Subject: Tracked dredging robot for sewers and culverts

We clear settled silt from city sewers and box culverts, and we want to stop sending people in. We need a tethered, tracked dredging robot of the 700 mm class that loosens the sludge and pumps it to a tanker above. We would take 40 a year.

It goes down through hatches of 0.8 by 1.8 m and must work under a 0.8 m roof with its digging end down. Our hoist takes 500 kg. The silt bears 25 kPa on average. The robot should clear a path at least 600 mm wide, travel at 3 to 15 m/min, bring at least 2 kN to its cutting edge and push packed silt with 3.3 kN. With 30 kg of sludge in the digging end, it must still raise that end 400 mm clear of the floor.

The pump should give 160 m³/h at 10 m of head and 25 m at no flow, and pass solids to 40 mm. The water is foul, full of sand and up to 30 m deep (IP68). The operator sits above and must see ahead, behind and the work itself. If control is lost, everything stops and a raised end stays up.

Our 30 kW stations give oil at 160 bar in two sections, of 75 and 32 l/min, water at 150 bar, and 24 V at up to 10 A, all through 50 m of tether. The hoses end in ISO 7241-A couplings of sizes 6.3, 12.5, 20 and 25, a 3/8 inch jetting coupling and a 4 inch cam-and-groove coupling for the sludge.

We can pay about 60,000 euros for each robot, without the station. A metalwork and machine shop with two fitters will build it, and there is no money for dies, moulds or patterns.

# The design

**What the silt and the hatch ask for**

The hatch and the roof set the envelope. The silt sets the footprint: at the hoist's limit of 500 kg, 25 kPa needs 500 × 9.81 / 25,000 = 0.20 m² of track. Two belts 150 mm wide on wheels 810 mm apart give 0.24 m². They are bought rubber tracks of 38 pitches of 60 mm.

The main loads are 3.3 kN of push at the blade, 2 kN at the cutting edge, 30 kg of sludge far out in front, and 2.9 bar of water on every seal (1,000 × 9.81 × 30).

**The pump has to go down with the machine**

A pump at the station would need only a hose below, but suction can't lift water much over 8 m, and the sewer may be far deeper. So the slurry pump rides on the robot, right behind the digging head.

That decides the frame. Arms that carry only the head would be lighter to lift, but they need a flexible 4 inch suction hose, which kinks and catches rags. Instead the whole upper frame tilts about two pins near the tail, with head, pump, valves and cage on it. The suction path is then a short straight tube of 94 mm bore. The price is a heavier lift, which the cylinders can afford.

**Digging over the full width**

Two overhung drums with flights of opposite hand carry the sludge to the middle. They measure 680 mm over their ends, and the flights are 298 mm across. A drive at one end would be simpler, but its case, 74 mm wide, would leave one track running in uncleared silt. So a narrow chain case comes down between the drums.

The flights end about 95 mm either side of the middle, and the blade's mouth, 184 × 88 mm, faces the gap between them. A bolted guard with eight windows of 40 × 40 mm covers it, so no round lump over 40 mm gets through it. Two walls shut the throat off from the blade's ends, so that the pump draws in the middle. Three water jets over the hood help to loosen the silt.

**Force at each axis**

*Travel.* The push needs 1.65 kN a track, or 173 N·m on the belt's 105 mm radius. A 200 cm³ orbital motor on each sprocket is rated at 350 N·m here, without a gearbox. Relief plates at 155 bar hold a jammed track to 450 N·m. At 23 rpm and 660 mm a turn it makes 15 m/min.

*Lift.* Even if all 380 kg and the sludge hung at the auger, 1.3 m from the pins, the moment would be 410 × 9.81 × 1.3 = 5.2 kN·m. Two cylinders of 40 mm bore push with 20 kN each. Their lever is shortest at the lower stop, 269 mm, which still gives 10.8 kN·m. A 25 mm pivot pin carrying 20 kN, 14 mm from the middle of its horn, bends at about 180 MPa, which tempered 420 steel bears well.

*Auger.* A 160 cm³ motor drives through 13 and 25 teeth. The rated 400 N·m gives 2.7 kN at the flights' edge. At the 440 N·m peak, set by a 110 bar relief valve, the duplex chain pulls 440 / 0.063 = 7 kN. Taper roller bearings 32010 carry the overhang.

*Pump.* The 200 mm impeller at 2,200 rpm has a tip speed of 23 m/s, worth about v²/2g = 27 m of head at no flow. Its 32 cm³ gear motor delivers 62 N·m, or 14.3 kW. It takes 75 l/min at 135 bar, which leaves 25 bar for the tether's hoses. With their losses, both sections draw at most 107 × 160 / 600 = 28.5 kW of oil power, inside the station's 30.

**Keeping sand and water out**

Each wheel bearing sits behind two lip seals made for 5 bar, and the sprocket and auger bearings have greased chambers between their seals. Seven nipples on the inboard face of each track frame purge them after work, with the head raised and nothing taken off. The auger has two more. Hands reach under the raised frame for this, and a burst hose would let it down on them. So a steel trestle comes with each robot, as a loose tool that isn't part of the model. It is welded from 40 × 40 × 4 mm tube. Its two legs measure 360 mm over their outsides, which leaves 7 mm to each track, and its head is 400 mm wide, so that neither lift arm can slip off it. Its two feet straddle the front cross tube by 30 mm, and its head lies in the notches that the lift arms have for that tube. The sloping frame pushes the head ahead, so it lies against the notches' front edges and the legs lean to meet it. The head's middle is 313 mm above the tube's top and 20 mm ahead of the tube's middle, and the head is turned by 20°, so the frame rests 20° up, 6° short of full lift. The hoist holds the frame by its front eyes while the trestle is set or taken out. Should the cylinders pull down on it as well, with 24.5 kN at a lever of 316 mm, it carries (5.2 + 7.7) / 0.82 = 16 kN. That is 15 MPa in its two legs of 535 mm² each.

The junction box has ten lid screws and an O-ring squeezed by 24%. At 3 bar its 5 mm lid sees about 55 MPa over the 146 × 96 mm opening.

**What 60,000 euros and no dies allow**

Painted structural steel would be cheapest, but sand strips the paint. Stainless 316 throughout would pit less but costs more a kilogram, and the price aim decides against it. The made structure is therefore 304, with 420 for pins, shafts and seal sleeves.

At 40 machines a year, plates are laser-cut, sheets folded, tubes sawn or bent, and the stainless frames TIG-welded. This asks for flat outlines, straight bends and curves in one direction only. Round parts are turned from bar. The idlers' bearing seats and the chain case's bores are finished after welding, so that shrinkage can't spoil them.

Helical flights would normally be pressed in a die. Here each drum gets 18 flat sectors, 6 mm thick, set at the lead angle and braze-welded into one helix. Drums and flights are brass C260. Tracks, pump, motors, cylinders, valves, lamps and cameras are bought.

**Hoses that follow a tilting frame**

The valves stand on one drilled block on the deck. Hoses to the travel motors drop through a window in the deck and hang in loops, held only at their ends, so they pay out as the frame rises. At the tail no two connections fit each other.

The travel and auger valves are closed at rest, and a pilot-operated check plate under the lift valve holds the head. Cameras look ahead, aft and down over the hood, and there are two lamps.

**Putting it together and keeping it running**

Two fitters can build chassis, lift frame, head and cage side by side. The tracks go on first, with the idlers drawn back 30 mm. The lift frame is lowered in and pinned, the head goes on with six M10 bolts, and the cage, cables and covers follow.

The chain is wound in through an opening in its case. Four M6 bolts free the inlet guard for clearing a blockage. The drums unbolt as wear parts.

**Check against the brief**

- Hatch and roof: met for the robot alone. It is 705 mm wide over the cover bolts, about 1,570 mm long without hoses and about 710 mm high with the frame level. The hatch leaves 230 mm for the coupled hoses to bend upward; whether that is enough, or the robot must hang tilted, is to be worked out.
- Mass under 500 kg: met at the rated 380 kg. My piece-by-piece estimate is higher, 436 kg, so the first machine is to be weighed.
- Ground pressure: met as a mean, 15 kPa at 380 kg and 18 at 436. Balance with a full head raised isn't shown: the centre of mass must be worked out from the piece weights, to stay behind the idlers' axle, and then tested.
- Path: flights and blade span 670 mm, but the flights don't reach the middle 190 mm. How well blade and jets clear that strip is to be tested.
- Speed: 15 m/min takes 23 rpm × 200 cm³ = 4.6 l/min a track, a little over the valves' nominal 4 l/min. Such valves are usually rated at a drop of 10 bar; 4.6 l/min takes 10 × (4.6 / 4)² = 13 bar, and the push uses only about 60 of the 160. That is to be tested, as is smooth creep at 3 m/min: it means only 4.5 rpm, which the motor's maker must confirm.
- Cutting force: met, 2.7 kN at the flights against 2.
- Push: the drives have it, but the floor may not. It needs a grip of 0.89 at 380 kg; at 0.5, on wet concrete, it slips at 1.9 kN, and under water, where even solid steel loses an eighth of its weight, at 1.6 kN or less. I count this as missed there. Even ballasted to the hoist's 500 kg it would push only 0.5 × 500 × 9.81 = 2.5 kN, and less under water, so I ask the buyer: will 1.6 kN or less do there, once auger and jets have loosened the silt? The welded head under 3.3 kN is to be tested.
- Lift: height and force are met, with over 500 mm under the head's lowest point against 400, and 10.8 kN·m against 5.2. The balance is open, as said above.
- Pump: the bought pump's curve covers both points; sludge is to be tested. Solids: the windows pass 40 mm; the pump's own passage is to be tested.
- 30 m and IP68: to be tested.
- Couplings: met, all six as asked. Supply: the current is met, 6 A of 10; the oil's losses over 50 m, against the 25 bar left for them, are to be worked out from the hoses' bores. Views: the cameras are there; what the jet bar and a raised frame hide is to be tested.
- Loss of control: the valves stop tracks and auger, and the check plate holds the head; to be tested. Pump and jets have no valve on board, so the station stops them, by a safety relay that comes with each robot. The robot's board answers every message from the handset. After 0.5 s without an answer the relay stops both oil sections and the jet pump and opens the water's dump valve, but leaves the 24 V on for the cameras. Only the operator can start them again. This is to be tested with the buyer's station. Holding a raised end is missed when a hose bursts: the check plate sits ahead of the cylinders' hoses, so the head would come down. Pilot-operated check valves fixed straight to both ports of each cylinder must replace it, to hold the head down in the cut as well as up. Their bodies, pilot lines and hose loops are to be worked out: with the head at its lowest, only about 45 mm is free between the left cylinder's front port fitting and the valve block's screws. The model doesn't have these valves yet, and they hold up its release.
- Price: not shown; pieces, bought units and hours must be costed before release. 304 for the structure, flat flight sectors and bought units serve it.

Weak spots that stay open: the pump doesn't prime itself, so it needs roughly 300 mm of liquid, and it leaves the last thin layer. The jets can't keep it flooded: at 10 m/s a 9.5 mm bore brings 43 l/min, and the pump takes up to 2,670. A drier sewer must be dammed or fed with water. On a hard floor the skids land first: the lip then stays about 20 mm up and the flights 90 mm, and the jets must loosen what lies below. I ask the buyer how much may stay; for less, skids and auger must change in height. At full lift the machine is about 1.2 m high, so under a low roof the head rises only part of the way. The orbital motors have no drain lines and rely on high-pressure shaft seals, so the pressure at their outlets must be checked against the seals' 150 bar.

design.py (build123d, millimetres) builds the pieces and their assembly, and ends with product, the parts list, where each made piece names the folder of its shop programs. Part 1 of 5:

FILE: design.py
"""Tracked sewer dredging robot, 700 mm class: two rubber tracks, a tilting lift frame with the slurry pump, and a hooded twin auger."""

import functools
import math

from build123d import *


# x runs to the tail, y to the robot's right. Sizes named _Y are distances from the middle plane.
# Sizes of the lift frame and the head hold with the frame level; it stands raised by LIFT.

# Tracks
WHEELBASE, AXLE_Z, TRACK_Y = 810, 135, 262
TRACK_W, TRACK_LINKS, TRACK_ARCH = 150, 38, 12
TRACK_IN, TRACK_LINE, TRACK_OUT, TREAD_R = 101, 105, 117, 134.5  # radii round an end wheel
TRACK_HOLE = (28, 26)  # along, across
GUIDE_IN, GUIDE_OUT, GUIDE_H = 14, 28, 15  # guide lugs
SPROCKET_TEETH, SPROCKET_TIP, SPROCKET_T, SPROCKET_BORE, SPROCKET_PCD = 11, 119, 12, 60, 82
PLATE_T, PLATE_R, INNER_Y, OUTER_Y = 8, 85, 191, 325  # track frame
PLATE_GAP = OUTER_Y - INNER_Y - PLATE_T
COVER_Y, COVER_T, COVER_R, COVER_WASHER = 339, 5, 100, (10.5, 20, 2)
COVER_BOLTS = [(x, z) for x in (198, 595) for z in (76, 176)]
POSTS, POST_D = [(150, 176), (395, 180), (645, 176), (668, 76)], 25
POST_FIT = (12, 20, 16)  # fitted screws ISO 7379: the shoulder's diameter and length, the thread's length
FLUSH_PORT, PORT_LID_D, PORT_LID_T, PORT_LID_PIN = (268, 125), 44, 3, -15
COVER_DRAIN = (530, 115)
ROLLER_D, ROLLER_HALF, ROLLER_XS, CARRIER_X = 88, 57, (245, 405, 565), 300
ROLLER_WAIST, ROLLER_TREAD, ROLLER_END_D = (54, 62), 14, 60  # the waist clears the guide lugs by 2 and 3
WHEEL_BEARING, WHEEL_SEAL = (20, 47, 14), (30, 47, 7)  # at each end a bearing 6204 C3 behind two pressure seals, their sprung lips toward the sludge
WHEEL_SEAT, WHEEL_BORE_R = ROLLER_HALF - 2 * WHEEL_SEAL[2] - WHEEL_BEARING[2], (WHEEL_BEARING[1] - 0.02) / 2  # press fit N7
WHEEL_FLOAT = 0.6  # the outboard seat is so much deeper: its bearing stops on the axle's shoulder, clear of the hub's
IDLER_HUB_D, IDLER_SEAT_D, IDLER_DISC_T, IDLER_DISC_AT = 70, 62, 8, 33
IDLER_TRAVEL = (-10, 30)  # ahead to tension the track, back to take it off
SLEEVE_RING = (20, 2)  # O-ring between axle and sleeve, squeezed 20%
GREASE_SCREW, GREASE_CROSS = (25, 16, 5, 4), -20  # each wheel's hollow inboard screw: length, spanner size, head and bore; the axle's cross hole, from its middle
GREASE_BOSS, GREASE_BOSSES, GREASE_FITTING_L = (16, 16), [(500, 80), (470, 80)], 18  # in the inner plate, for the lines to the motor housing and the axle cap
FORK_T, FORK_H, FORK_BAR_X, FORK_BAR_T, FORK_GAP = 4, 50, 105, 20, 116
TENSION_X, TENSION_BAR, TENSION_ROD = 180, (40, 20), (88, 120)  # bracket's front face, height and thickness; rod's start and length

# Travel drive
AXLE_BEARING, AXLE_RACES = (45, 75, 16), (27.4, 33.5, 34.5)  # ball bearing 6009 C3, and the radii of its rings' lands and of its outer race; the inner one is held by circlips, the outer one floats
AXLE_JOURNAL_R, AXLE_SEAT_R = (AXLE_BEARING[0] + 0.012) / 2, (AXLE_BEARING[1] + 0.015) / 2  # pressed on k6, sliding in H7
SHAFT_CLIP, BORE_CLIP = (42.5, 1.85, 1.75), (78, 2.65, 2.5)  # DIN 471 45 and DIN 472 75: the groove's diameter and width, the ring's thickness
MOTOR_GASKET_T, MOTOR_GASKET_SQUEEZED = 0.6, 0.5
INNER_SEAL, OUTER_SEAL, SEAL_CHAMBER = (55, 72, 8), (55, 80, 8), 6  # pressure seals, for the full depth of water; grease from the chamber between them leaves under the outer lip
END_COVER, END_COVER_T, END_COVER_TIGHT = (80, 10), 2, 0.2  # a drawn cup plug, pressed in down to the axle cap's shoulder
MOTOR_SPIGOT, MOTOR_BOLTS, MOTOR_FLANGE_T, MOTOR_SHAFT, MOTOR_SHAFT_L = 82.55, 106.4, 16, 25, 55  # SAE A two-bolt flange; the keyed shaft is the auger motor's and the pump motor's
SPLINE_TEETH, SPLINE_MODULE, SPLINE_ANGLE, SPLINE_L, SPLINE_PLAY = 14, 25.4 / 12, 30, 36, 0.04  # the travel motors' shaft: 1 1/4 inch spline, 12/24 pitch, flat root, side fit, ANSI B92.1
SHAFT_SPLINE, AXLE_SPLINE, AXLE_BORE = (26.8, 31.75), (27.5, 32.5), 34  # minor and major diameters; the axle is relieved beyond its spline
MOTOR_PORTS, MOTOR_PORT_R = (85, 120), 80  # behind the flange; from the axis
TRAVEL_MOTOR_L, AUGER_MOTOR_L = 145, 140
MOTOR_Y, HOUSING_D, HOUSING_BODY, HOUSING_PCD = 175, 145, 94, 124
INNER_BEARING_Y, OUTER_BEARING_Y, AXLE_FLOAT = 200, 320, 2  # the bearings' far faces
CAP_D, CAP_BODY, CAP_SPIGOT, CAP_PCD, CAP_T = 130, 94, 90, 110, 12

# Chassis
FRONT_TUBE, FRONT_TUBE_AT = (40, 40, 4), (53, 76)
MAIN_TUBE, MAIN_TUBE_AT = (70, 70, 5), (673, 90)
HORN_Y, HORN_T = 156, 12

# Lift
PIVOT, LIFT, LIFT_RANGE = (865, 280), 10, (-12.7, 16.3)  # down to the front cross tube, with the skids 22 under the tracks; up to the end of the cylinders' stroke
PIVOT_PIN, PIVOT_HEAD, PIVOT_PCD, PIN_HEAD_T = 25, 56, 42, 6
BUSH_D, BUSH_FLANGE = 32, (42, 3.3)
CYLINDER_Y, CYLINDER_BASE, CYLINDER_EYE = 125, (612, 90), (310, 232)
CYLINDER_CLOSED, CYLINDER_STROKE, CYLINDER_PIN, CYLINDER_PORTS = 315, 160, 20, (46, 224)
CYLINDER_FLOOR, PISTON_L = 32, 32
CYLINDER_BOSS, TEE = 35, (27, 22, 9)  # the port tees' height
LUG_T, LUG_GAP, LUG_R, PIN_SCREW_AT = 10, 28, 23, 17
FRAME_TUBE = (60, 40, 4)
ARM_Y, ARM_T, ARM_FRONT, ARM_TAIL, ARM_TOP, ARM_LOW = 172, 8, -28, 915, 320, 95
ARM_TOOLING = [(680, 185), (790, 250)]  # holes that hold the arm on the mill
ARM_NOTCH = (19, 74, 137)  # lands on the front cross tube
FRONT_PLATE_T, TAIL_X, TAIL_T, TAIL_LOW, TAIL_TOP = 10, 905, 8, 243, 313
DECK_X, DECK_Z, DECK_T, DECK_WINDOWS = (255, 745), 310, 6, [(345, 540, -45, 140), (580, 725, -70, 10), (565, 675, 50, 140)]  # the first lets the hoses down, the others save weight
BULKHEAD_X, BULKHEAD_T, BULKHEAD_Z = 41, 5, (285, 560, 618)
BULKHEAD_RUN = [37, (90, 8), 2 * ARM_Y - 26, (90, 8), 37]
EYE_Y, EYE_AT, EYE_T = 120, (-12, 540), 10
BULKHEAD_RIB, BULKHEAD_RIB_ZS = (32, 6), (462, 509)  # behind the ends of the lifting eyes
PAD_X, PAD_Y, PAD_T = (505, 600), (148, 182), 10
# No two connections at the tail fit each other: y, bulkhead thread, pitch, length and the nut's width
COUPLINGS = {"pressure": (-125, 22, 1.5, 54, 30), "return": (-42, 36, 2, 72, 46), "drain": (2, 14, 1.5, 42, 19), "pump": (44, 30, 2, 62, 36), "tether": (88, 20, 1.5, 36, 27), "water": (128, 18, 1.5, 40, 24)}
COUPLING_Z, COUPLING_STUB, TETHER_EYE_Y = 278, 45, 158
RETURN_TEE = (125, 42)  # its hose ends, ahead of the tail plate's rear face and apart
REAR_EYE_Y, REAR_EYE_Z = 17, 345  # on the left, where a third sling leg clears the rear camera and the hose adaptor

# Pump and discharge
PUMP_Z, PUMP_VOLUTE_X, PUMP_MOTOR_X, PUMP_PCD = 195, (90, 180), 255, 140
PUMP_SPIGOT, PUMP_BOLTS, PUMP_MOTOR_L = 101.6, 146, 110  # SAE B two-bolt flange
IMPELLER_D, PUMP_PORTS, PUMP_FITTING_L = 200, {"pump": (30, 32), "drain": (0, 14), "return": (-30, 32)}, 40  # the motor's ports: y and spanner size
PIPE_D, PIPE_WALL, ELBOW_R = 100, 3, 150
OUTLET, OUTLET_FLANGE_D, OUTLET_FLANGE_T = (135, 85, 335), 168, 10
OUTLET_BOLTS = [(x, y) for x in (-26, 26) for y in (-63, 63)]
GASKET_T, GASKET_SQUEEZED = 2, 1.7
SUCTION_GASKET = (96, 113, 12)  # lies in the front plate's bore; the head's flange and the pump's inlet squeeze it by 2, and stop on the plate
PIPE_Z, PIPE_END, STAND_X = OUTLET[2] + GASKET_SQUEEZED + OUTLET_FLANGE_T + ELBOW_R, 750, 690
STAND_RUN = [34, (90, 6), PIPE_Z - DECK_Z - 10 - 20]

# Valves and electrics
MANIFOLD_AT, MANIFOLD = (265, -95), (256, 70, 75)
STATIONS = {"auger": 35, "lift": 85, "right": 153, "left": 221}
GALLERY_Y, GALLERY_Z = 11, 23
WORK_YS, WORK_Z, WORK_PITCH = (8.7, -8.8), 46, 34  # A and B under a valve; the ports lie in one row, far enough apart for a spanner on each nut
VALVE_SCREWS = [(-15.5, -21.5), (-16.25, 19), (16.25, 19), (15.5, -21.5)]  # ISO 4401-03: F1, F2, F3, F4
VALVE_PORTS = ((10.4, (10.4, -GALLERY_Y)), (-10.4, (0, GALLERY_Y)))  # P, between F3 and F4, and T: x under the valve, and where its way meets the pressure or the return gallery
SUPPLY_PORTS, SIDE_PORTS = ((185, -GALLERY_Y), (220, GALLERY_Y)), (22, 135, 210)
MANIFOLD_SCREWS = [(x, y) for x in (85, 155) for y in (-26, 26)]
FITTING_L, LONG_FITTING_L, ELBOW_REACH, ELBOW_TURNS = 32, 92, 45, (-15, 0)  # the long fittings bring the hoses' nuts out from under the coils
SANDWICH_H = 40  # the check plate under the lift valve, and the relief plates under the travel valves
BOX_AT, BOX, BOX_WALL, BOX_FLOOR, BOX_LID_T = (654, -30), (176, 126, 52), 15, 10, 5
BOX_LID_SCREWS = [(x, s * (BOX[1] / 2 - 5)) for x in (-56, 0, 56) for s in (-1, 1)] + [(s * (BOX[0] / 2 - 5), y) for y in (-32, 32) for s in (-1, 1)]
BOX_RING, BOX_GROOVE = (155, 2.5), (3.9, 3.4, 1.9)  # O-ring, squeezed 24% with the lid down on the rim; its groove's middle from the pocket, its width and its depth
BOX_SCREWS = [(x, y) for x in (-50, 50) for y in (-55, 55)]
GLANDS = {"left": (-90, -42), "right": (-90, -14), "lift": (-90, 14), "auger": (-90, 42), "rear camera": (0, -8), "tether": (0, 20), "work camera": (90, 14), "right lamp": (90, -14), "top camera": (90, -42),
          "left lamp": (180, 20), "sensor": (180, -8)}  # the way that each lead leaves the box, and its place along that wall
GLAND_Z, PLUG_INSET = 40, 34  # each lead's plug stands on the board this far behind the wall's outside
BOARD, BOARD_HOLES, STANDOFF_H = (140, 90, 1.6), [(x, y) for x in (-65, 65) for y in (-40, 40)], 8
RELIEF_X, RELIEF_Z, RELIEF_T, RELIEF_SCREW_X = (20, 85), (418, 443), 30, 76

# Blade
BLADE_Y, CHEEK_T, BLADE_FRONT, CHEEK_SEAM, BLADE_LOW, BLADE_TOP = 329, 6, -253, -212, 51, 270
BLADE_BACK = -195  # leaves a throat of 53
BLADE_SKIN_T, BLADE_CURVE, BLADE_BEND, BLADE_KNEE = 5, 200, 22, 172
BLADE_RUN = [BLADE_TOP - 8 - BLADE_KNEE, (-BLADE_BEND, BLADE_CURVE)]
LIP_W, LIP_SLOTS, LIP_PITCH, LIP_SLOT = 48, 17, 38, (25, 27)
MOUTH_WINDOW, MOUTH_BAR, MOUTH_GRID, MOUTH_END = 40, 8, (2, 4), 16  # the inlet guard's square windows, down and across, pass what the pump passes; they end so many degrees round the skin's curve
INLET_T, INLET_RIM, INLET_END, INLET_SCREW_Y, INLET_SCREW_AT = 5, (12, 24), 19, 106, 13  # the guard's rim above and beside the mouth; where it ends and where its lower screws stand, in degrees
THROAT_Y, THROAT_T = 92.5, 5  # walls that shut the throat off from the blade's ends
FLOOR_DRAIN, FLOOR_DRAIN_X, FLOOR_DRAIN_YS = (40, 40, 12), -232, (130, 198, 266)  # the blade's ends empty themselves
SKID_X, SKID_LOW, SKID_T, SKID_BOLTS = (-272, -214), 31, 12, [(-254, 66), (-224, 66)]
HEAD_FLANGE_T, HEAD_BOLTS = 10, [(y, z) for y in (-135, 135) for z in (125, 200, 275)]
BRACKET_Y, BRACKET_T = 88, 12

# Auger and hood
AUGER = (-435, 275)
DRUM_D, DRUM_WALL, DRUM_Y = 190, 5, (50, 340)
DISC_Y, DISC_T, DISC_PCD = 255, 10, 66
FLIGHT_D, FLIGHT_T, FLIGHT_PITCH, FLIGHT_SECTORS, FLIGHT_COUNT, FLIGHT_TILT = 298, 6, 105, 8, 18, 8
FLIGHT_GAP = 0.4  # root gap of the butt welds that make the sectors one helix
FLIGHT_START = {-1: 93, 1: 135}  # where each drum's flight begins
HOOD_R, HOOD_T, HOOD_ARC, VISOR_L, RIB_H, RIB_T = 168, 4, (11, 80), 60, 19, 8
HOOD_Y = BLADE_Y + CHEEK_T - RIB_T
HOOD_RUN = [0, (HOOD_ARC[1] - HOOD_ARC[0], HOOD_R), VISOR_L]
MAST_LEAN, MAST_FRONT, MAST_BACK, MAST_T, MAST_TOP = 20, 108, 132, 12, 479  # square to and along the mast, from the auger's axis
MAST_WINDOW = (43, 442)  # half its width, and its top: the chain case slides in through it
EAR_SPAN, EAR_END, EAR_T, EAR_BOLT_Y, EAR_BOLTS = (140, 295), 80, 12, 63, (156, 218, 280)  # the chain case is bolted behind the mast by two ears
GUARD_Y, GUARD_T, GUARD_SPAN, GUARD_END = 85, 4, (305, 457), 260
GUARD_RUN = [GUARD_SPAN[1] - GUARD_SPAN[0] - 10, (90, 6), 2 * GUARD_Y - 20, (90, 6), 26]
GUARD_FLANGE, GUARD_FLANGE_T, GUARD_BOLT_YS, GUARD_BOLT_UP = 200, 12, (-50, 50), 15
COWL_T, COWL_FRONT, COWL_TOP, COWL_Y = 3, 146, 425, 182  # the guard's wing round the motor
COWL_RUN = [COWL_TOP - GUARD_SPAN[0] - 9, (90, 6), GUARD_END - COWL_FRONT - 10]
HANGER_RUN = [MAST_TOP - GUARD_SPAN[1] - 6, (90, 6), 24]
CASE_SLOPE, CASE_HALF, CASE_T, CASE_R, CASE_BORE, CASE_PCD = 42, 25, 12, (88, 57), 140, 158
CHAIN_PITCH, CHAIN_ROWS, CHAIN_TEETH, CHAIN_LINKS, CHAIN_CENTRES = 15.875, 16.59, (25, 13), 72, 418.6  # 10B-2, with 2 of slack for the shoe
TAPER = (50, 80, 20)  # taper roller bearing 32010
JOURNAL_R, CUP_SEAT_R = (TAPER[0] + 0.03) / 2, (TAPER[1] - 0.04) / 2  # press fits n6 and P7
SHIM_T = 0.5  # picked from 0.1 to 1 to give the auger shaft 0.05 of end play
CASE_RING, CASE_GROOVE = (135, 3), (135.2, 4)  # O-ring, squeezed 20%, and its groove's root and width
CASE_LEAD_IN, CASE_FACING, CASE_FACED_TO = (2.5, 20), 0.5, 92  # the bores' lead-in for the O-rings, its length and angle; the plates are faced for the housings, so deep and so far up the case
HOUSING_TURN = 75  # from the case's axis to each housing's grease nipple, which so clears the visor
BAND_T, CASE_L = 3, 434  # the band lies flush with the plates' edges, outside all their screws
CASE_TAPER = math.degrees(math.asin((CASE_R[0] - CASE_R[1]) / CASE_L))
BAND_SIDE = CASE_L * math.cos(math.radians(CASE_TAPER))
CASE_OPENING, CASE_RIM, CASE_RIM_T, CASE_LID_T = (172, 334), 17, 12, 8  # along the case's upper side, between hood and mast
BAND_RUN = [BAND_SIDE - CASE_OPENING[1], (180 - 2 * CASE_TAPER, CASE_R[1] - BAND_T), BAND_SIDE, (180 + 2 * CASE_TAPER, CASE_R[0] - BAND_T), CASE_OPENING[0]]
SHOE_X, SHOE_SINK, SHOE, SHOE_R, SHOE_TRAVEL = 222, 38, (70, 49, 26), 150, 42  # the screw sinks the shoe so much further, which takes up 1.4% of wear
SHOE_SLOT, SHOE_NECK, SHOE_SCREW_L = (22, 8), (13, 6), 110  # a T-slot across the shoe holds the screw's head, and the case's plates shut its ends
LEVEL_PLUG_X, DRAIN_BOSS = 184, (25, 12)
AUGER_BEARING_Y, AUGER_SEAL_Y, HUB_Y, SHAFT_END = 48, 82, 106, 160  # the oil seal ends at AUGER_SEAL_Y; two more face the sludge beyond it, with a greased chamber between them
AUGER_NOSE_R, AUGER_WAY_R, AUGER_HOLLOW = 52, 46, (62, 34)  # the housing's nose, the grease way in its wall, and the radius and floor of its hollow inner face
SHROUD, SHROUD_SEAT = (0.5, 3.5, 12), (68, 8)  # turns with the hub over the housing's nose, as a labyrinth: its gap, wall and reach; its seat on the hub
DRUM_DRAIN, DRUM_DRAIN_YS = 25, (140, 238)  # sand falls out, and a hose goes in
SHAFT_MID_D, HUB_D, HUB_KEY, MID_KEY, HUB_SPACER = 56, 70, (14, 9, 50), (16, 10, 45), (20, 3)  # keys to DIN 6885
OIL_PIPE_Y, OIL_PIPE_END = 135, 262

# Jets
JET, JET_SLOPE, JET_AIM, JET_PITCH, JET_BODY, JET_PIPE = (-488, 620), 45, 53, 278, (50, 75), (28, 2.5)
JET_FLAT, JET_INLET = (26, 3.5), 18  # width and depth of the faces that the fittings seal on, and the inlet's place inboard of the nozzle
STALK_Y, STALK, STALK_END, STALK_FOOT_T, STALK_BOLT = 180, (25, 2.5), 207, 8, 26
CLAMP, CLAMP_CAP_H, CLAMP_GAP, CLAMP_BOLT = (70, 30, 24), 32, 0.5, 24

# Cage, covers, lamps and cameras
HOOP, HOOP_Y, HOOP_Z, HOOP_X, HOOP_R, FOOT_T = (25, 2), 178, 625, (36, 549), 62, 8
STAY_FOOT, STAY_BOLTS, POST_BOLTS = (-224, 300), [(-203, 320), (-243, 275)], [(517, 163), (581, 163)]
RAIL, RAIL_Z, RAIL_R = (32, 2), 365, 56
SIDE_Y, SIDE_T, SIDE_LOW, SIDE_KNEE, SIDE_LEAN = 230, 2, 385, 503, 24
SIDE_RUN = [SIDE_KNEE - SIDE_LOW, (SIDE_LEAN, 3), 112]
SIDE_SCREWS, SIDE_SCREW_Z, SIDE_TOP_SCREW = (142, 479), 403, (433, 98)
SIDE_VENT_AT, SIDE_VENT = (364, 31), (3, 20)  # three small holes in the leaning leg: their diameter and their circle
TAB_T, TAB_W, COVER_TAB_T = 4, 26, 5
SHELF_X, SHELF_T = (385, 415), 6
LAMP_AT, LAMP_D, LAMP_L, LAMP_FINS, LAMP_SCREW, LAMP_BRACKET_T = (140, 268, 578), 144, 120, 24, 32, 6
LAMP_LEDS, LAMP_CUP = (6, 68), (30, 9)  # reflector cups behind the glass, round one in the middle: their count and circle, width and depth
TOP_CAMERA_AT, TOP_CAMERA_D, TOP_CAMERA_L = (350, -120, 653), 72, 140
REAR_CAMERA_AT, REAR_CAMERA_L, KNUCKLE_X, STRAP_X, STRAP_HALF = (567.5, -140, 598), 265, 70, 170, 60
REAR_CAMERA_SCREWS, KNUCKLE_CAP = [(0, 30), (0, -30), (30, 0)], (26, 3, 23)  # the cap on the knuckle: its diameter, its height and its place behind the axis
STRAP_W, STRAP_REACH = 25, 75  # flat bar; it reaches so far past its screws
STRAP_RUN = [STRAP_HALF - 6 + STRAP_REACH, (90, 6), 2 * STRAP_HALF - 12, (90, 6), STRAP_HALF - 6 + STRAP_REACH]
BRACE_FOOT, EARTH_BOSS, EARTH_BOSS_Z = 492, (16, 18), 450
WORK_CAMERA_AT, WORK_CAMERA_TILT, WORK_CAMERA, WORK_CAMERA_SCREWS = (-100, 630), 20, (45, 90, 25), (20, 50)  # on the cowl's end, looking over the hood: diameter, length, foot

G_QUARTER = (13.2, 1.337)  # G1/4 pipe thread
PITCH = {3: 0.5, 5: 0.8, 6: 1, 8: 1.25, 10: 1.5, 12: 1.75, 16: 2}
SIDES = (-1, 1)
X, Y, Z = Vector(1, 0, 0), Vector(0, 1, 0), Vector(0, 0, 1)
BASE = (Align.CENTER, Align.CENTER, Align.MIN)
FLIP = Rot(180, 0, 0)


# Sketching and placing

def polar(r, angle, about=(0, 0)):
    return (about[0] + r * math.cos(math.radians(angle)), about[1] + r * math.sin(math.radians(angle)))


def circle_of(count, pcd, first=0, about=(0, 0)):
    return [polar(pcd / 2, first + 360 * k / count, about) for k in range(count)]


def rounded(points, radius=0):
    """Edges along a line of points, with an arc at each inner corner; a corner given as (point, r) has a radius of its own."""
    spots = [(p if isinstance(p[0], Vector) else (Vector(p), radius)) if isinstance(p, tuple) else (p, radius) for p in points]
    edges, last = [], spots[0][0]
    for (a, _), (b, r), (c, _) in zip(spots, spots[1:], spots[2:]):
        u, v = (a - b).normalized(), (c - b).normalized()
        half = math.radians(u.get_angle(v)) / 2
        start, end = b + u * (r / math.tan(half)), b + v * (r / math.tan(half))
        if (start - last).length > 1e-6:
            edges.append(Edge.make_line(last, start))
        if r:
            edges.append(Edge.make_three_point_arc(start, b + (u + v).normalized() * (r / math.sin(half) - r), end))
        last = end
    return edges + ([Edge.make_line(last, spots[-1][0])] if (spots[-1][0] - last).length > 1e-6 else [])


def outline(*corners):
    """A face through corners (x, y) or (x, y, radius); the first is sharp."""
    spots = [(Vector(c[0], c[1]), c[2] if len(c) > 2 else 0) for c in corners]
    face = Face(Wire(rounded(spots + spots[:1])))
    return face if face.normal_at().Z > 0 else -face


def link(a, ra, b, rb):
    """A face round two circles."""
    way, lean = math.degrees(math.atan2(b[1] - a[1], b[0] - a[0])), math.degrees(math.acos((ra - rb) / math.dist(a, b)))
    p, q, r, s = polar(ra, way - lean, a), polar(rb, way - lean, b), polar(rb, way + lean, b), polar(ra, way + lean, a)
    return Face(Wire([Edge.make_line(p, q), Edge.make_three_point_arc(q, polar(rb, way, b), r), Edge.make_line(r, s), Edge.make_three_point_arc(s, polar(ra, way + 180, a), p)]))


def holes(d, *points):
    with Locations(*points):
        Circle(d / 2, mode=Mode.SUBTRACT)


def window(x0, x1, y0, y1, r, mode=Mode.SUBTRACT):
    with Locations(((x0 + x1) / 2, (y0 + y1) / 2)):
        RectangleRounded(x1 - x0, y1 - y0, r, mode=mode) if r else Rectangle(x1 - x0, y1 - y0, mode=mode)


def chamfered(profile):
    """Corners (r, z) or (r, z, chamfer) of a half section, as plain points."""
    points = []
    for k, (r, z, *c) in enumerate(profile):
        for other in (profile[k - 1], profile[(k + 1) % len(profile)]) if c else ():
            far = math.dist((r, z), other[:2])
            points.append((r + (other[0] - r) * c[0] / far, z + (other[1] - z) * c[0] / far))
        points += [] if c else [(r, z)]
    return points


def half_section(profile):
    return Plane.XZ * outline(*chamfered(profile))


def groove(d, start, end):
    """Sinks a turned piece to diameter d between two heights."""
    revolve(half_section([(d / 2, start), (d, start), (d, end), (d / 2, end)]), Axis.Z, mode=Mode.SUBTRACT)


def recess(d, start, end):
    """Widens a bore to diameter d between two heights."""
    rod(d, (0, 0, start), Z, end - start, Mode.SUBTRACT)


def rod(d, start, way, length, mode=Mode.ADD):
    add(Solid.make_cylinder(d / 2, length, Plane(start, z_dir=way)), mode=mode)


def across_flats(flats):
    return outline(*circle_of(6, flats / math.cos(math.pi / 6)))


def hexagon(flats, start, way, length, mode=Mode.ADD):
    extrude(Plane(start, z_dir=way) * across_flats(flats), length, dir=way, mode=mode)


def plain(at, along, d, depth):
    return {"at": tuple(at), "along": tuple(along), "d": d, "depth": depth}


def tapped(at, along, d, depth, pitch=None, drill=None):
    pitch = pitch or PITCH[d]
    return plain(at, along, round(d - pitch + 0.01, 1), drill or depth + 3 * pitch) | {"tap": d, "tap_depth": depth, "pitch": pitch}


def drill(spots):
    """Cuts drilled holes with their 118 degree points; a thread stands at its major diameter."""
    cutters = []
    for h in spots:
        r, thread = h["d"] / 2, [(h["tap"] / 2, 0), (h["tap"] / 2, h["tap_depth"]), (h["d"] / 2, h["tap_depth"])] if "tap" in h else [(h["d"] / 2, 0)]
        cutters.append(Plane(h["at"], z_dir=h["along"]) * Solid.revolve(half_section([(0, 0), *thread, (r, h["depth"]), (0, h["depth"] + 0.6 * r)]), 360, Axis.Z))
    add(cutters, mode=Mode.SUBTRACT)


def legs(t, run):
    """Where each straight and bend of a folded strip starts: x along it, z through the sheet. A run lists lengths and (angle, inside radius)."""
    places = [Location()]
    for item in run:
        if isinstance(item, tuple):
            centre = item[1] + t if item[0] > 0 else -item[1]
            places.append(places[-1] * Pos(0, 0, centre) * Rot(0, -item[0], 0) * Pos(0, 0, -centre))
        else:
            places.append(places[-1] * Pos(item, 0, 0))
    return places


def fold(t, run, k, y0, y1):
    """The k-th straight or bend of a folded strip, from y0 to y1."""
    place, item = legs(t, run)[k], run[k]
    if not isinstance(item, tuple):
        return place * Solid.make_box(item, y1 - y0, t, Plane((0, y0, 0)))
    axis = Axis((0, 0, item[1] + t), (0, -1, 0)) if item[0] > 0 else Axis((0, 0, -item[1]), (0, 1, 0))
    return place * Solid.revolve(Face(Wire.make_polygon([(0, y0, 0), (0, y1, 0), (0, y1, t), (0, y0, t)])), abs(item[0]), axis)


def strip(t, run, y0, y1):
    return [fold(t, run, k, y0, y1) for k, item in enumerate(run) if item]


def tube_along(points, radius, d, wall):
    path = Wire(rounded(points, radius))
    plane = Plane(path @ 0, z_dir=path % 0)
    return Solid.sweep(Face(Wire.make_circle(d / 2, plane), [Wire.make_circle(d / 2 - wall, plane)]), path)


def at(origin, z=Z, x=None):
    return (Plane(origin, x_dir=x, z_dir=z) if x else Plane(origin, z_dir=z)).location


def upright(side, y, t):
    """Stands a plate drawn in x and z between y and y + t from the middle plane."""
    return Pos(0, -y if side < 0 else y + t, 0) * Rot(90, 0, 0)


def across(x):
    """Stands a plate drawn in y and z with its front face at x."""
    return at((x, 0, 0), X, Y)


def lying(side, z, t):
    """Lays a plate drawn for the right side between z and z + t; on the left it is turned over."""
    return Pos(0, 0, z) if side > 0 else Pos(0, 0, z + t) * FLIP


def outward(side, y, spot, way=1):
    """At spot (x, z), y from the middle plane, with z pointing away from that plane, or toward it if way is -1."""
    return at((spot[0], side * y, spot[1]), Y * (side * way), X)


def spot_of(place, *point):
    return (place * Pos(*point)).position


RAISED = Pos(PIVOT[0], 0, PIVOT[1]) * Rot(0, LIFT, 0) * Pos(-PIVOT[0], 0, -PIVOT[1])
ON_AUGER = Pos(AUGER[0], 0, AUGER[1])
MAST = ON_AUGER * Rot(0, MAST_LEAN, 0)
CASE = ON_AUGER * Rot(0, -CASE_SLOPE, 0)
JETS = Pos(JET[0], 0, JET[1]) * Rot(0, JET_SLOPE, 0)
JET_AXES = JETS * Rot(0, JET_SLOPE - JET_AIM, 0)
SPROCKET_AT, IDLER_AT = (WHEELBASE, AXLE_Z), (0, AXLE_Z)
ARCH_R = (WHEELBASE ** 2 / 4 + TRACK_ARCH ** 2) / (2 * TRACK_ARCH)
ARCH_AT, ARCH_HALF = (WHEELBASE / 2, AXLE_Z + TRACK_ARCH - ARCH_R), math.degrees(math.asin(WHEELBASE / 2 / ARCH_R))
ROLLERS = [(x, AXLE_Z - TRACK_IN + ROLLER_D / 2) for x in ROLLER_XS] + [(CARRIER_X, ARCH_AT[1] + math.sqrt((ARCH_R + TRACK_IN - ROLLER_D / 2) ** 2 - (CARRIER_X - ARCH_AT[0]) ** 2))]
MOTOR_TURN = 45  # the travel motors' flanges lie aslant, their ports looking up and ahead


def on_mast(n, m):
    p = spot_of(MAST, n, 0, m)
    return (p.X, p.Z)


# Screws and other standard parts

HEX_HEAD = {6: (10, 4), 8: (13, 5.3), 10: (16, 6.4), 12: (18, 7.5)}
CAP_HEAD = {5: (8.5, 4), 6: (10, 5), 8: (13, 6), 10: (16, 8), 12: (18, 10)}
BUTTON_HEAD = {3: (5.7, 1.65, 2), 5: (9.5, 2.75, 3), 6: (10.5, 3.3, 4), 10: (17.5, 5.5, 6)}


def shank(d, length):
    return [(0, -length), (d / 2, -length, 0.6 if d > 3 else 0.3), (d / 2, 0)]


@functools.cache
def hex_bolt(d, length):
    flats, high = HEX_HEAD[d]
    with BuildPart() as bolt:
        hexagon(flats, (0, 0, -length), Z, length + high)
        revolve(half_section([*shank(d, length), (0.58 * flats, 0), (0.58 * flats, high - 0.05 * flats), (0.48 * flats, high), (0, high)]), Axis.Z, mode=Mode.INTERSECT)
    return bolt.part


@functools.cache
def cap_screw(d, length):
    head, key = CAP_HEAD[d]
    with BuildPart() as screw:
        revolve(half_section([*shank(d, length), (head / 2, 0), (head / 2, d, d / 10), (0, d)]), Axis.Z)
        hexagon(key, (0, 0, d), -Z, 0.55 * d, Mode.SUBTRACT)
    return screw.part


@functools.cache
def button_screw(d, length):
    head, high, key = BUTTON_HEAD[d]
    with BuildPart() as screw:
        revolve(half_section([*shank(d, length), (head / 2, 0), (head / 2, 0.15 * high), (0.42 * head, 0.55 * high), (0.23 * head, high), (0, high)]), Axis.Z)
        hexagon(key, (0, 0, high), -Z, 0.6 * high, Mode.SUBTRACT)
    return screw.part


@functools.cache
def set_screw(d, length):
    with BuildPart() as screw:
        revolve(half_section([*shank(d, length), (0, 0)]), Axis.Z)
        hexagon(d / 2, (0, 0, 0), -Z, 0.4 * length, Mode.SUBTRACT)
    return screw.part


def make_post_screw():
    d, length, thread = POST_FIT
    with BuildPart() as screw:
        revolve(half_section([(0, -length - thread), (5, -length - thread, 0.6), (5, -length), (d / 2 - 0.015, -length, 0.4), (d / 2 - 0.015, 0), (9, 0), (9, 8, 0.7), (0, 8)]), Axis.Z)
        hexagon(6, (0, 0, 8), -Z, 5, Mode.SUBTRACT)
    return screw.part


@functools.cache
def nut(d, flats, high):
    with BuildPart() as part:
        hexagon(flats, (0, 0, 0), Z, high)
        rod(d, (0, 0, 0), Z, high, Mode.SUBTRACT)
    return part.part


@functools.cache
def parallel_key(w, h, length):
    with BuildPart() as key:
        with BuildSketch():
            SlotOverall(length, w)
        extrude(amount=h)
    return key.part


@functools.cache
def lip_seal(d, outer, w):
    """Its air side lies on z = 0."""
    r, o = d / 2, outer / 2
    with BuildPart() as seal:
        revolve(half_section([(r, 0.5), (r + 1.5, 0), (o, 0, 0.5), (o, w, 0.5), (o - 2, w), (o - 2, 2), (r + 3, 2), (r + 3, w - 0.5), (r + 1.5, w - 0.5), (r, w - 2), (r + 1.5, 2), (r, 1)]), Axis.Z)
    return seal.part


def make_end_cover():
    r, w, t = (END_COVER[0] + END_COVER_TIGHT) / 2, END_COVER[1], END_COVER_T
    with BuildPart() as cover:
        revolve(half_section([(0, w - t), (r - t, w - t), (r - t, 0), (r, 0, 0.5), (r, w), (0, w)]), Axis.Z)
        for height, radius in ((w, 1.5 * t), (w - t, 0.5 * t)):
            fillet(cover.edges().filter_by_position(Axis.Z, height, height), radius)
    return cover.part


def circlip(seat, width, t):
    """It lies on diameter seat and reaches outward by width, or inward if that is negative."""
    middle = seat / 2 + 0.6 * width
    with BuildPart() as clip:
        with BuildSketch():
            Circle(seat / 2 + max(0, width))
            Circle(seat / 2 + min(0, width), mode=Mode.SUBTRACT)
            with Locations((middle, 0)):
                Rectangle(3 * abs(width), 6, mode=Mode.SUBTRACT)
            holes(2.5, *[polar(middle, s * math.degrees(6 / middle)) for s in SIDES])
        extrude(amount=t)
    return clip.part


def make_shaft_circlip():
    return circlip(SHAFT_CLIP[0], 4.7, SHAFT_CLIP[2])


def make_bore_circlip():
    return circlip(BORE_CLIP[0], -6, BORE_CLIP[2])


@functools.cache
def o_ring(bore, cord):
    with BuildPart() as ring:
        Torus((bore + cord) / 2, cord / 2)
    return ring.part


def make_axle_bearing_inner():
    r, w, (land, _, race) = AXLE_BEARING[0] / 2, AXLE_BEARING[2], AXLE_RACES
    with BuildPart() as ring:  # with its row of balls
        revolve(half_section([(r, 0), (land, 0), (land, 3.5), (race, 3.5), (race, w - 3.5), (land, w - 3.5), (land, w), (r, w)]), Axis.Z)
    return ring.part


def make_axle_bearing_outer():
    r, w, (lip, land, race) = AXLE_BEARING[1] / 2, AXLE_BEARING[2], AXLE_RACES
    with BuildPart() as ring:
        revolve(half_section([(lip + 0.1, 0.3), (land, 0.3), (land, 0), (r, 0), (r, w), (land, w), (land, w - 0.3), (lip + 0.1, w - 0.3)]), Axis.Z)
        recess(2 * race + 0.1, 3.45, w - 3.45)
    return ring.part


def make_wheel_bearing_inner():
    with BuildPart() as ring:
        Cylinder(14.3, WHEEL_BEARING[2], align=BASE)
        Hole(WHEEL_BEARING[0] / 2)
    return ring.part


def make_wheel_bearing_outer():
    r, w = WHEEL_BEARING[1] / 2, WHEEL_BEARING[2]
    with BuildPart() as ring:
        revolve(half_section([(14.4, 0.3), (19.5, 0.3), (19.5, 0), (r, 0), (r, w), (19.5, w), (19.5, w - 0.3), (14.4, w - 0.3)]), Axis.Z)
    return ring.part


def make_taper_cup():
    with BuildPart() as ring:
        revolve(half_section([(33.7, 0), (TAPER[1] / 2, 0, 0.6), (TAPER[1] / 2, 15.5), (37.6, 15.5)]), Axis.Z)
    return ring.part


def make_taper_cone():
    with BuildPart() as ring:  # inner ring with its rollers and cage
        revolve(half_section([(TAPER[0] / 2, 0), (28, 0), (28, 2), (34.15, 2), (37.8, 16.5), (32.5, 18), (32.5, TAPER[2]), (TAPER[0] / 2, TAPER[2], 0.6)]), Axis.Z)
    return ring.part


def make_tension_rod():
    with BuildPart() as bar:
        revolve(half_section([*shank(16, TENSION_ROD[1]), (0, 0)]), Axis.Z)
    return bar.part


def make_grease_nipple():
    with BuildPart() as nipple:
        revolve(half_section([(1.25, -5.5), (3, -5.5, 0.6), (3, 3), (2.45, 4.4), (2.45, 5.8), (3.25, 6.8), (3.25, 7.9), (1.6, 10.5), (0, 10.5), (0, 3), (1.25, 3)]), Axis.Z)
        with BuildSketch():
            RegularPolygon(3.5, 6, major_radius=False, rotation=30)
            Circle(1.25, mode=Mode.SUBTRACT)
        extrude(amount=3)
    return nipple.part


def make_flush_nipple():
    with BuildPart() as nipple:
        hexagon(7, (0, 0, 0), Z, 3)
        revolve(half_section([*shank(6, 5), (0, 0)]), Axis.Z)
        revolve(half_section([(0, 1.5), (1, 1.5), (2.75, 3), (0, 3)]), Axis.Z, mode=Mode.SUBTRACT)
        rod(2.5, (0, 0, 0), -Z, 5, Mode.SUBTRACT)
    return nipple.part


def make_grease_fitting():
    with BuildPart() as fitting:
        revolve(half_section([*shank(6, 5), (0, 0)]), Axis.Z)
        hose_end((0, 0, 0), Z, GREASE_FITTING_L, 10)
        rod(3, (0, 0, -5), Z, GREASE_FITTING_L + 5, Mode.SUBTRACT)
    return fitting.part


# Tracks

def track_loop(r):
    turns = [(SPROCKET_AT, r, -90, 90 - ARCH_HALF), (ARCH_AT, ARCH_R + r, 90 - ARCH_HALF, 90 + ARCH_HALF), (IDLER_AT, r, 90 + ARCH_HALF, 270)]
    arcs = [Edge.make_three_point_arc(*(polar(radius, a, centre) for a in (start, (start + end) / 2, end))) for centre, radius, start, end in turns]
    return Wire([*arcs, Edge.make_line(polar(r, 270, IDLER_AT), polar(r, 270, SPROCKET_AT))])


def track_links(phase):
    """A place at each pitch of the cord line, x pointing outward."""
    line = track_loop(TRACK_LINE)
    shares = [(k + phase) / TRACK_LINKS for k in range(TRACK_LINKS)]
    return [Pos(line @ s) * Rot(0, 0, math.degrees(math.atan2(-(line % s).X, (line % s).Y))) for s in shares]


def track_lug(foot, top):
    """A tapered block between two rectangles (radius, length, from, to across)."""
    return Solid.make_loft([Wire.make_polygon([(r - TRACK_LINE, y * l / 2, z) for y, z in ((-1, a), (1, a), (1, b), (-1, b))]) for r, l, a, b in (foot, top)], True)


def make_track():
    half = TRACK_W / 2
    treads = {s: track_lug((TRACK_OUT - 4, 50, s * 15, s * (half - 1)), (TREAD_R, 20, s * 18, s * (half - 20))) for s in SIDES}
    guides = [track_lug((TRACK_IN + 2, 26, s * GUIDE_IN, s * GUIDE_OUT), (TRACK_IN - GUIDE_H, 12, s * (GUIDE_IN + 2), s * (GUIDE_OUT - 2))) for s in SIDES]
    with BuildPart() as track:
        extrude(Face(track_loop(TRACK_OUT), [track_loop(TRACK_IN)]), half, both=True)
        with Locations(*track_links(0)):
            Box(40, *TRACK_HOLE, mode=Mode.SUBTRACT)
        add([place * treads[-1] for place in track_links(0)] + [place * lug for place in track_links(0.5) for lug in (treads[1], *guides)])
    return track.part


def track_plate_outline():
    with Locations((WHEELBASE / 2, AXLE_Z)):
        SlotCenterToCenter(WHEELBASE, 2 * PLATE_R)
    with Locations((sum(IDLER_TRAVEL) / 2, AXLE_Z)):
        SlotCenterToCenter(IDLER_TRAVEL[1] - IDLER_TRAVEL[0], 11, mode=Mode.SUBTRACT)
    holes(11, *ROLLERS)


def make_inner_track_plate():
    with BuildPart() as plate:
        with BuildSketch():
            track_plate_outline()
            window(215, 365, 112, 170, 20)  # the windows let sludge out
            window(420, 530, 122, 185, 25)
            holes(HOUSING_BODY, SPROCKET_AT)
            holes(11, *circle_of(4, HOUSING_PCD, 0, SPROCKET_AT))
            holes(GREASE_BOSS[0] + 0.2, *GREASE_BOSSES)
            holes(CYLINDER_PIN + 4, CYLINDER_BASE)  # lets a reamer through to the cylinders' lugs
        extrude(amount=PLATE_T)
    return plate.part


def make_outer_track_plate():
    with BuildPart() as plate:
        with BuildSketch():
            track_plate_outline()
            window(225, 365, 104, 170, 20)
            window(420, 570, 112, 190, 20)
            window(55, TENSION_X + TENSION_BAR[1] + 0.3, 96, 161, 5)  # a spanner reaches the tension nuts; the rear edge props the bracket
            window(620, 735, 100, 155, 20)
            holes(CAP_SPIGOT, SPROCKET_AT)
            holes(11, *circle_of(4, CAP_PCD, 45, SPROCKET_AT))
            holes(POST_FIT[0], *POSTS)  # reamed with the posts
            holes(10, *COVER_BOLTS)
        extrude(amount=PLATE_T)
    return plate.part


def make_track_cover():
    with BuildPart() as cover:
        with BuildSketch():
            with Locations((WHEELBASE / 2, AXLE_Z)):
                SlotCenterToCenter(WHEELBASE, 2 * COVER_R)
            holes(11, *COVER_BOLTS)
            holes(21, *POSTS)
            holes(22, (FLUSH_PORT[0] + 5, FLUSH_PORT[1]))  # flushing port under the lid
            holes(5, (FLUSH_PORT[0] + PORT_LID_PIN, FLUSH_PORT[1]))
            holes(7, COVER_DRAIN)
        extrude(amount=COVER_T)
    return cover.part


def make_cover_spacer():
    with BuildPart() as spacer:
        Cylinder(12.5, COVER_Y - OUTER_Y - PLATE_T, align=BASE)
        Hole(5)
    return spacer.part


def make_cover_washer():
    bore, outer, t = COVER_WASHER
    return round_tube(outer, (outer - bore) / 2, t)


def make_port_lid():
    with BuildPart() as lid:
        with BuildSketch():
            Circle(PORT_LID_D / 2)
            holes(5.5, (PORT_LID_PIN, 0))
        extrude(amount=PORT_LID_T)
    return lid.part


TRACK_POST = [(0, 0), (POST_D / 2, 0, 2), (POST_D / 2, PLATE_GAP, 0.5), (0, PLATE_GAP)]
POST_HOLES = [tapped((0, 0, PLATE_GAP), -Z, 10, POST_FIT[1] + POST_FIT[2] - PLATE_T + 3), plain((0, 0, PLATE_GAP), -Z, POST_FIT[0], POST_FIT[1] - PLATE_T + 2)]
TENSION_BRACKET_HOLES = [plain((0, -TENSION_BAR[1] / 2, PLATE_GAP / 2), Y, 17.5, TENSION_BAR[1] + 1)]
FORK_BAR_HOLES = [tapped((0, -FORK_BAR_T / 2, FORK_GAP / 2), Y, 16, FORK_BAR_T + 4)]


def make_track_post():
    with BuildPart() as post:
        revolve(half_section(TRACK_POST), Axis.Z)
        for hole in POST_HOLES:
            drill([hole])
    return post.part


def flat_bar(section, length, spots):
    with BuildPart() as bar:
        Box(*section, length, align=BASE)
        drill(spots)
    return bar.part


def make_tension_bracket():
    return flat_bar(TENSION_BAR, PLATE_GAP + PLATE_T, TENSION_BRACKET_HOLES)


def make_fork_bar():
    return flat_bar((FORK_H, FORK_BAR_T), FORK_GAP, FORK_BAR_HOLES)


def make_fork_cheek():
    with BuildPart() as cheek:
        with BuildSketch():
            window(0, FORK_BAR_X + FORK_BAR_T, -FORK_H / 2, FORK_H / 2, 3, Mode.ADD)
            holes(WHEEL_SEAL[0], (0, 0))  # seat for the idler's sleeve
        extrude(amount=FORK_T)
    return cheek.part


DEEP_SEAT = WHEEL_SEAT - WHEEL_FLOAT
WHEEL_BORE = [(WHEEL_BORE_R, ROLLER_HALF, 0.6), (WHEEL_BORE_R, DEEP_SEAT), (20, DEEP_SEAT), (20, -WHEEL_SEAT), (WHEEL_BORE_R, -WHEEL_SEAT), (WHEEL_BORE_R, -ROLLER_HALF, 0.6)]
ROLLER_RIM = ROLLER_WAIST[1] / 2 + ROLLER_TREAD
ROLLER = [(ROLLER_END_D / 2, -ROLLER_HALF, 1), (ROLLER_END_D / 2, -ROLLER_RIM), (ROLLER_D / 2, -ROLLER_RIM, 2), (ROLLER_D / 2, ROLLER_RIM, 2), (ROLLER_END_D / 2, ROLLER_RIM), (ROLLER_END_D / 2, ROLLER_HALF, 1), *WHEEL_BORE]
IDLER_HUB = [(IDLER_SEAT_D / 2 - 0.05, -ROLLER_HALF, 1), (IDLER_SEAT_D / 2 - 0.05, -IDLER_DISC_AT), (IDLER_HUB_D / 2 - 0.5, -IDLER_DISC_AT), (IDLER_HUB_D / 2 - 0.5, IDLER_DISC_AT), (IDLER_SEAT_D / 2 - 0.05, IDLER_DISC_AT), (IDLER_SEAT_D / 2 - 0.05, ROLLER_HALF, 1), *WHEEL_BORE]
AXLE_HALF = PLATE_GAP / 2 - 0.5
WHEEL_AXLE = [(0, -AXLE_HALF), (WHEEL_BEARING[0] / 2, -AXLE_HALF, 1), (WHEEL_BEARING[0] / 2, -WHEEL_SEAT), (14, -WHEEL_SEAT), (14, WHEEL_SEAT), (WHEEL_BEARING[0] / 2, WHEEL_SEAT), (WHEEL_BEARING[0] / 2, AXLE_HALF, 1), (0, AXLE_HALF)]
WHEEL_AXLE_HOLES = [tapped((0, 0, s * AXLE_HALF), Z * -s, 10, 20) for s in SIDES]
AXLE_GREASE_WAYS = [plain((0, 0, -AXLE_HALF), Z, 5, AXLE_HALF + GREASE_CROSS + 2.5), plain((14, 0, GREASE_CROSS), -X, 3, 14)]  # grease fills the hub and leaves under the lips
GREASE_SCREW_PROFILE = [*shank(10, GREASE_SCREW[0]), (9.5, 0), (9.5, GREASE_SCREW[2], 1.5), (0, GREASE_SCREW[2])]

GREASE_SCREW_HOLES = [plain((0, 0, GREASE_SCREW[2]), -Z, GREASE_SCREW[3], GREASE_SCREW[0] + GREASE_SCREW[2] + 1), tapped((0, 0, GREASE_SCREW[2]), -Z, 6, 7, drill=9)]
GREASE_BOSS_HOLE = tapped((0, 0, GREASE_BOSS[1]), -Z, 6, GREASE_BOSS[1] + 2)
SLEEVE_L, SLEEVE_BORE_R = PLATE_GAP / 2 - WHEEL_SEAT - WHEEL_BEARING[2], WHEEL_BEARING[0] / 2 + 0.03
SLEEVE_RECESS = (SLEEVE_RING[0] / 2 + 0.8 * SLEEVE_RING[1], 1.3 * SLEEVE_RING[1])
SEAL_SLEEVE = [(SLEEVE_RECESS[0], 0, 0.4), (14, 0), (WHEEL_SEAL[0] / 2, 1), (WHEEL_SEAL[0] / 2, SLEEVE_L, 0.8), (SLEEVE_BORE_R, SLEEVE_L, 0.5), (SLEEVE_BORE_R, SLEEVE_RECESS[1]), SLEEVE_RECESS]


def make_track_roller():
    with BuildPart() as roller:
        revolve(half_section(ROLLER), Axis.Z)
        groove(ROLLER_WAIST[0], -ROLLER_WAIST[1] / 2, ROLLER_WAIST[1] / 2)
    return roller.part


def make_idler_hub():
    with BuildPart() as hub:
        revolve(half_section(IDLER_HUB), Axis.Z)
    return hub.part


def make_idler_disc():
    with BuildPart() as disc:
        with BuildSketch():
            Circle(TRACK_IN)
            holes(IDLER_SEAT_D + 0.2, (0, 0))
            holes(48, *circle_of(6, 130))
        extrude(amount=IDLER_DISC_T)
    return disc.part


def make_wheel_axle():
    with BuildPart() as axle:
        revolve(half_section(WHEEL_AXLE), Axis.Z)
        drill(WHEEL_AXLE_HOLES)
        for way in AXLE_GREASE_WAYS:
            drill([way])
    return axle.part


def make_grease_screw():
    """Its head is low, so that the lift arm passes over it and its nipple."""
    length, flats, high, _ = GREASE_SCREW
    with BuildPart() as screw:
        hexagon(flats, (0, 0, -length), Z, length + high)
        revolve(half_section(GREASE_SCREW_PROFILE), Axis.Z, mode=Mode.INTERSECT)
        for hole in GREASE_SCREW_HOLES:
            drill([hole])
    return screw.part


def make_grease_boss():
    with BuildPart() as boss:
        Cylinder(GREASE_BOSS[0] / 2, GREASE_BOSS[1], align=BASE)
        drill([GREASE_BOSS_HOLE])
    return boss.part


def make_seal_sleeve():
    with BuildPart() as sleeve:
        revolve(half_section(SEAL_SLEEVE), Axis.Z)
    return sleeve.part


# Travel drive

def make_track_sprocket():
    with BuildPart() as sprocket:
        with BuildSketch():
            Circle(TRACK_IN)
            with PolarLocations(0, SPROCKET_TEETH, -90):
                add(outline((TRACK_IN - 3, -13), (SPROCKET_TIP, -6, 3), (SPROCKET_TIP, 6, 3), (TRACK_IN - 3, 13)))
            holes(SPROCKET_BORE, (0, 0))
            holes(11, *circle_of(6, SPROCKET_PCD))
            holes(28, *circle_of(6, 146, 30))
        extrude(amount=SPROCKET_T)
    return sprocket.part


# The axle, the housing and the cap are drawn with z as the distance from the middle plane.
AXLE_ENDS, AXLE_FACE = (INNER_BEARING_Y - 6, OUTER_BEARING_Y + 1), TRACK_Y - SPROCKET_T / 2
AXLE_SHOULDERS, AXLE_FLANGE_T = (INNER_BEARING_Y + AXLE_BEARING[2], OUTER_BEARING_Y - AXLE_BEARING[2]), 13
AXLE_FLANGE_R, SPLINE_END, SEAL_WEB_R = SPROCKET_PCD / 2 + 11, AXLE_ENDS[0] + SPLINE_L + 2, AXLE_RACES[1] + 0.5
DRIVE_AXLE = [(AXLE_SPLINE[0] / 2, AXLE_ENDS[0], 0.5), (AXLE_JOURNAL_R, AXLE_ENDS[0], 1), (AXLE_JOURNAL_R, AXLE_SHOULDERS[0]), (OUTER_SEAL[0] / 2, AXLE_SHOULDERS[0], 1), (OUTER_SEAL[0] / 2, AXLE_FACE - AXLE_FLANGE_T),
              (AXLE_FLANGE_R, AXLE_FACE - AXLE_FLANGE_T, 1), (AXLE_FLANGE_R, AXLE_FACE, 1), (SPROCKET_BORE / 2 - 0.03, AXLE_FACE), (SPROCKET_BORE / 2 - 0.03, AXLE_FACE + SPROCKET_T, 1), (OUTER_SEAL[0] / 2, AXLE_FACE + SPROCKET_T),
              (OUTER_SEAL[0] / 2, AXLE_SHOULDERS[1], 1), (AXLE_JOURNAL_R, AXLE_SHOULDERS[1]), (AXLE_JOURNAL_R, AXLE_ENDS[1], 1), (AXLE_BORE / 2, AXLE_ENDS[1], 0.5), (AXLE_BORE / 2, SPLINE_END + 3), (AXLE_SPLINE[0] / 2, SPLINE_END)]
DRIVE_AXLE_HOLES = [tapped((*p, AXLE_FACE), -Z, 10, AXLE_FLANGE_T + 3) for p in circle_of(6, SPROCKET_PCD)]
MOTOR_KEYWAY = (8, 15.8)  # width, floor from the axis
AXLE_GROOVE, HOUSING_GROOVE = [(d, INNER_BEARING_Y - width, INNER_BEARING_Y) for d, width, _ in (SHAFT_CLIP, BORE_CLIP)]
SEAL_STEP, SEALS_L = INNER_SEAL[2] + SEAL_CHAMBER, INNER_SEAL[2] + SEAL_CHAMBER + OUTER_SEAL[2] + 0.5
HOUSING_SEALS, CAP_SEALS = AXLE_SHOULDERS[0] + 2, AXLE_SHOULDERS[1] - AXLE_FLOAT - 2  # where the inner seals' backs lie
HOUSING_END, CAP_START, CAP_END = HOUSING_SEALS + SEALS_L, CAP_SEALS - SEALS_L, OUTER_Y + PLATE_T - 1


def seal_seats(back, way):
    """The bore from its mouth down to the inner seal's shoulder."""
    return [(OUTER_SEAL[1] / 2, back + way * SEALS_L, 0.6), (OUTER_SEAL[1] / 2, back + way * SEAL_STEP), (INNER_SEAL[1] / 2, back + way * SEAL_STEP, 0.6), (INNER_SEAL[1] / 2, back), (SEAL_WEB_R, back)]


MOTOR_HOUSING = [(MOTOR_SPIGOT / 2, MOTOR_Y, 0.6), (HOUSING_D / 2, MOTOR_Y, 1), (HOUSING_D / 2, INNER_Y, 0.5), (HOUSING_BODY / 2 - 0.03, INNER_Y), (HOUSING_BODY / 2 - 0.03, HOUSING_END, 1), *seal_seats(HOUSING_SEALS, 1),
                 (SEAL_WEB_R, AXLE_SHOULDERS[0]), (AXLE_SEAT_R, AXLE_SHOULDERS[0]), (AXLE_SEAT_R, MOTOR_Y + 9, 1), (MOTOR_SPIGOT / 2, MOTOR_Y + 9)]
HOUSING_PORT = tapped((0, HOUSING_BODY / 2 - 0.03, HOUSING_SEALS + SEAL_STEP - SEAL_CHAMBER / 2), -Y, 6, 13.5, drill=15)
MOTOR_HOUSING_HOLES = [tapped((*p, MOTOR_Y), Z, 10, INNER_Y - MOTOR_Y + 3) for p in circle_of(4, HOUSING_PCD, 45)] + [tapped((*p, MOTOR_Y), Z, 12, INNER_Y - MOTOR_Y + 4) for p in circle_of(2, MOTOR_BOLTS)] + [HOUSING_PORT]
AXLE_CAP = [(CAP_BODY / 2, CAP_START, 1), (CAP_BODY / 2, OUTER_Y - CAP_T), (CAP_D / 2 - 1, OUTER_Y - CAP_T, 1), (CAP_D / 2 - 1, OUTER_Y, 0.5), (CAP_SPIGOT / 2 - 0.03, OUTER_Y), (CAP_SPIGOT / 2 - 0.03, CAP_END, 1),
            (END_COVER[0] / 2, CAP_END, 0.6), (END_COVER[0] / 2, CAP_END - END_COVER[1]), (AXLE_SEAT_R, CAP_END - END_COVER[1], 0.6), (AXLE_SEAT_R, CAP_SEALS + 2), (SEAL_WEB_R, CAP_SEALS + 2), *seal_seats(CAP_SEALS, -1)[::-1]]
CAP_PORT = tapped((-CAP_BODY / 2, 0, CAP_SEALS - SEAL_STEP + SEAL_CHAMBER / 2), X, 6, 13.5, drill=15)
AXLE_CAP_HOLES = [tapped((*p, OUTER_Y), -Z, 10, CAP_T + 3) for p in circle_of(4, CAP_PCD, 45)] + [CAP_PORT]


def keyway(w, floor, start, end):
    with Locations((floor / 2, 0, start)):
        Box(floor, w, end - start, align=BASE, mode=Mode.SUBTRACT)


def spline(minor, major, play):
    """The corners of a splined shaft's section, each flank thicker by play; its flanks are drawn straight"""
    pitch_r, corners = SPLINE_TEETH * SPLINE_MODULE / 2, []
    for k in range(SPLINE_TEETH):
        for d, flank in ((minor, -1), (major, -1), (major, 1), (minor, 1)):
            half = math.pi * SPLINE_MODULE / 4 + play - (d / 2 - pitch_r) * math.tan(math.radians(SPLINE_ANGLE))
            corners.append(polar(d / 2, 360 * k / SPLINE_TEETH + flank * math.degrees(half / pitch_r)))
    return corners


AXLE_BROACH = spline(AXLE_SPLINE[0] - 0.2, AXLE_SPLINE[1], SPLINE_PLAY)


def make_drive_axle():
    with BuildPart() as axle:
        revolve(half_section(DRIVE_AXLE), Axis.Z)
        groove(*AXLE_GROOVE)
        with BuildSketch(Plane.XY.offset(AXLE_ENDS[0])):
            add(outline(*AXLE_BROACH))
        extrude(amount=SPLINE_END + 3 - AXLE_ENDS[0], mode=Mode.SUBTRACT)
        drill(DRIVE_AXLE_HOLES)
    return axle.part


def make_motor_housing():
    with BuildPart() as housing:
        revolve(half_section(MOTOR_HOUSING), Axis.Z)
        recess(*HOUSING_GROOVE)
        drill(MOTOR_HOUSING_HOLES)
    return housing.part


def make_axle_cap():
    with BuildPart() as cap:
        revolve(half_section(AXLE_CAP), Axis.Z)
        drill(AXLE_CAP_HOLES)
    return cap.part


def hose_end(start, way, length, flats=19):
    """A port adaptor with the hose's swivel nut and ferrule."""
    hexagon(flats, start, way, 0.55 * length)
    rod(0.88 * flats, start, way, length)


def motor_flange():
    for s in SIDES:
        add(link((0, 0), 46, (s * MOTOR_BOLTS / 2, 0), 12))
    holes(13.5, *circle_of(2, MOTOR_BOLTS))
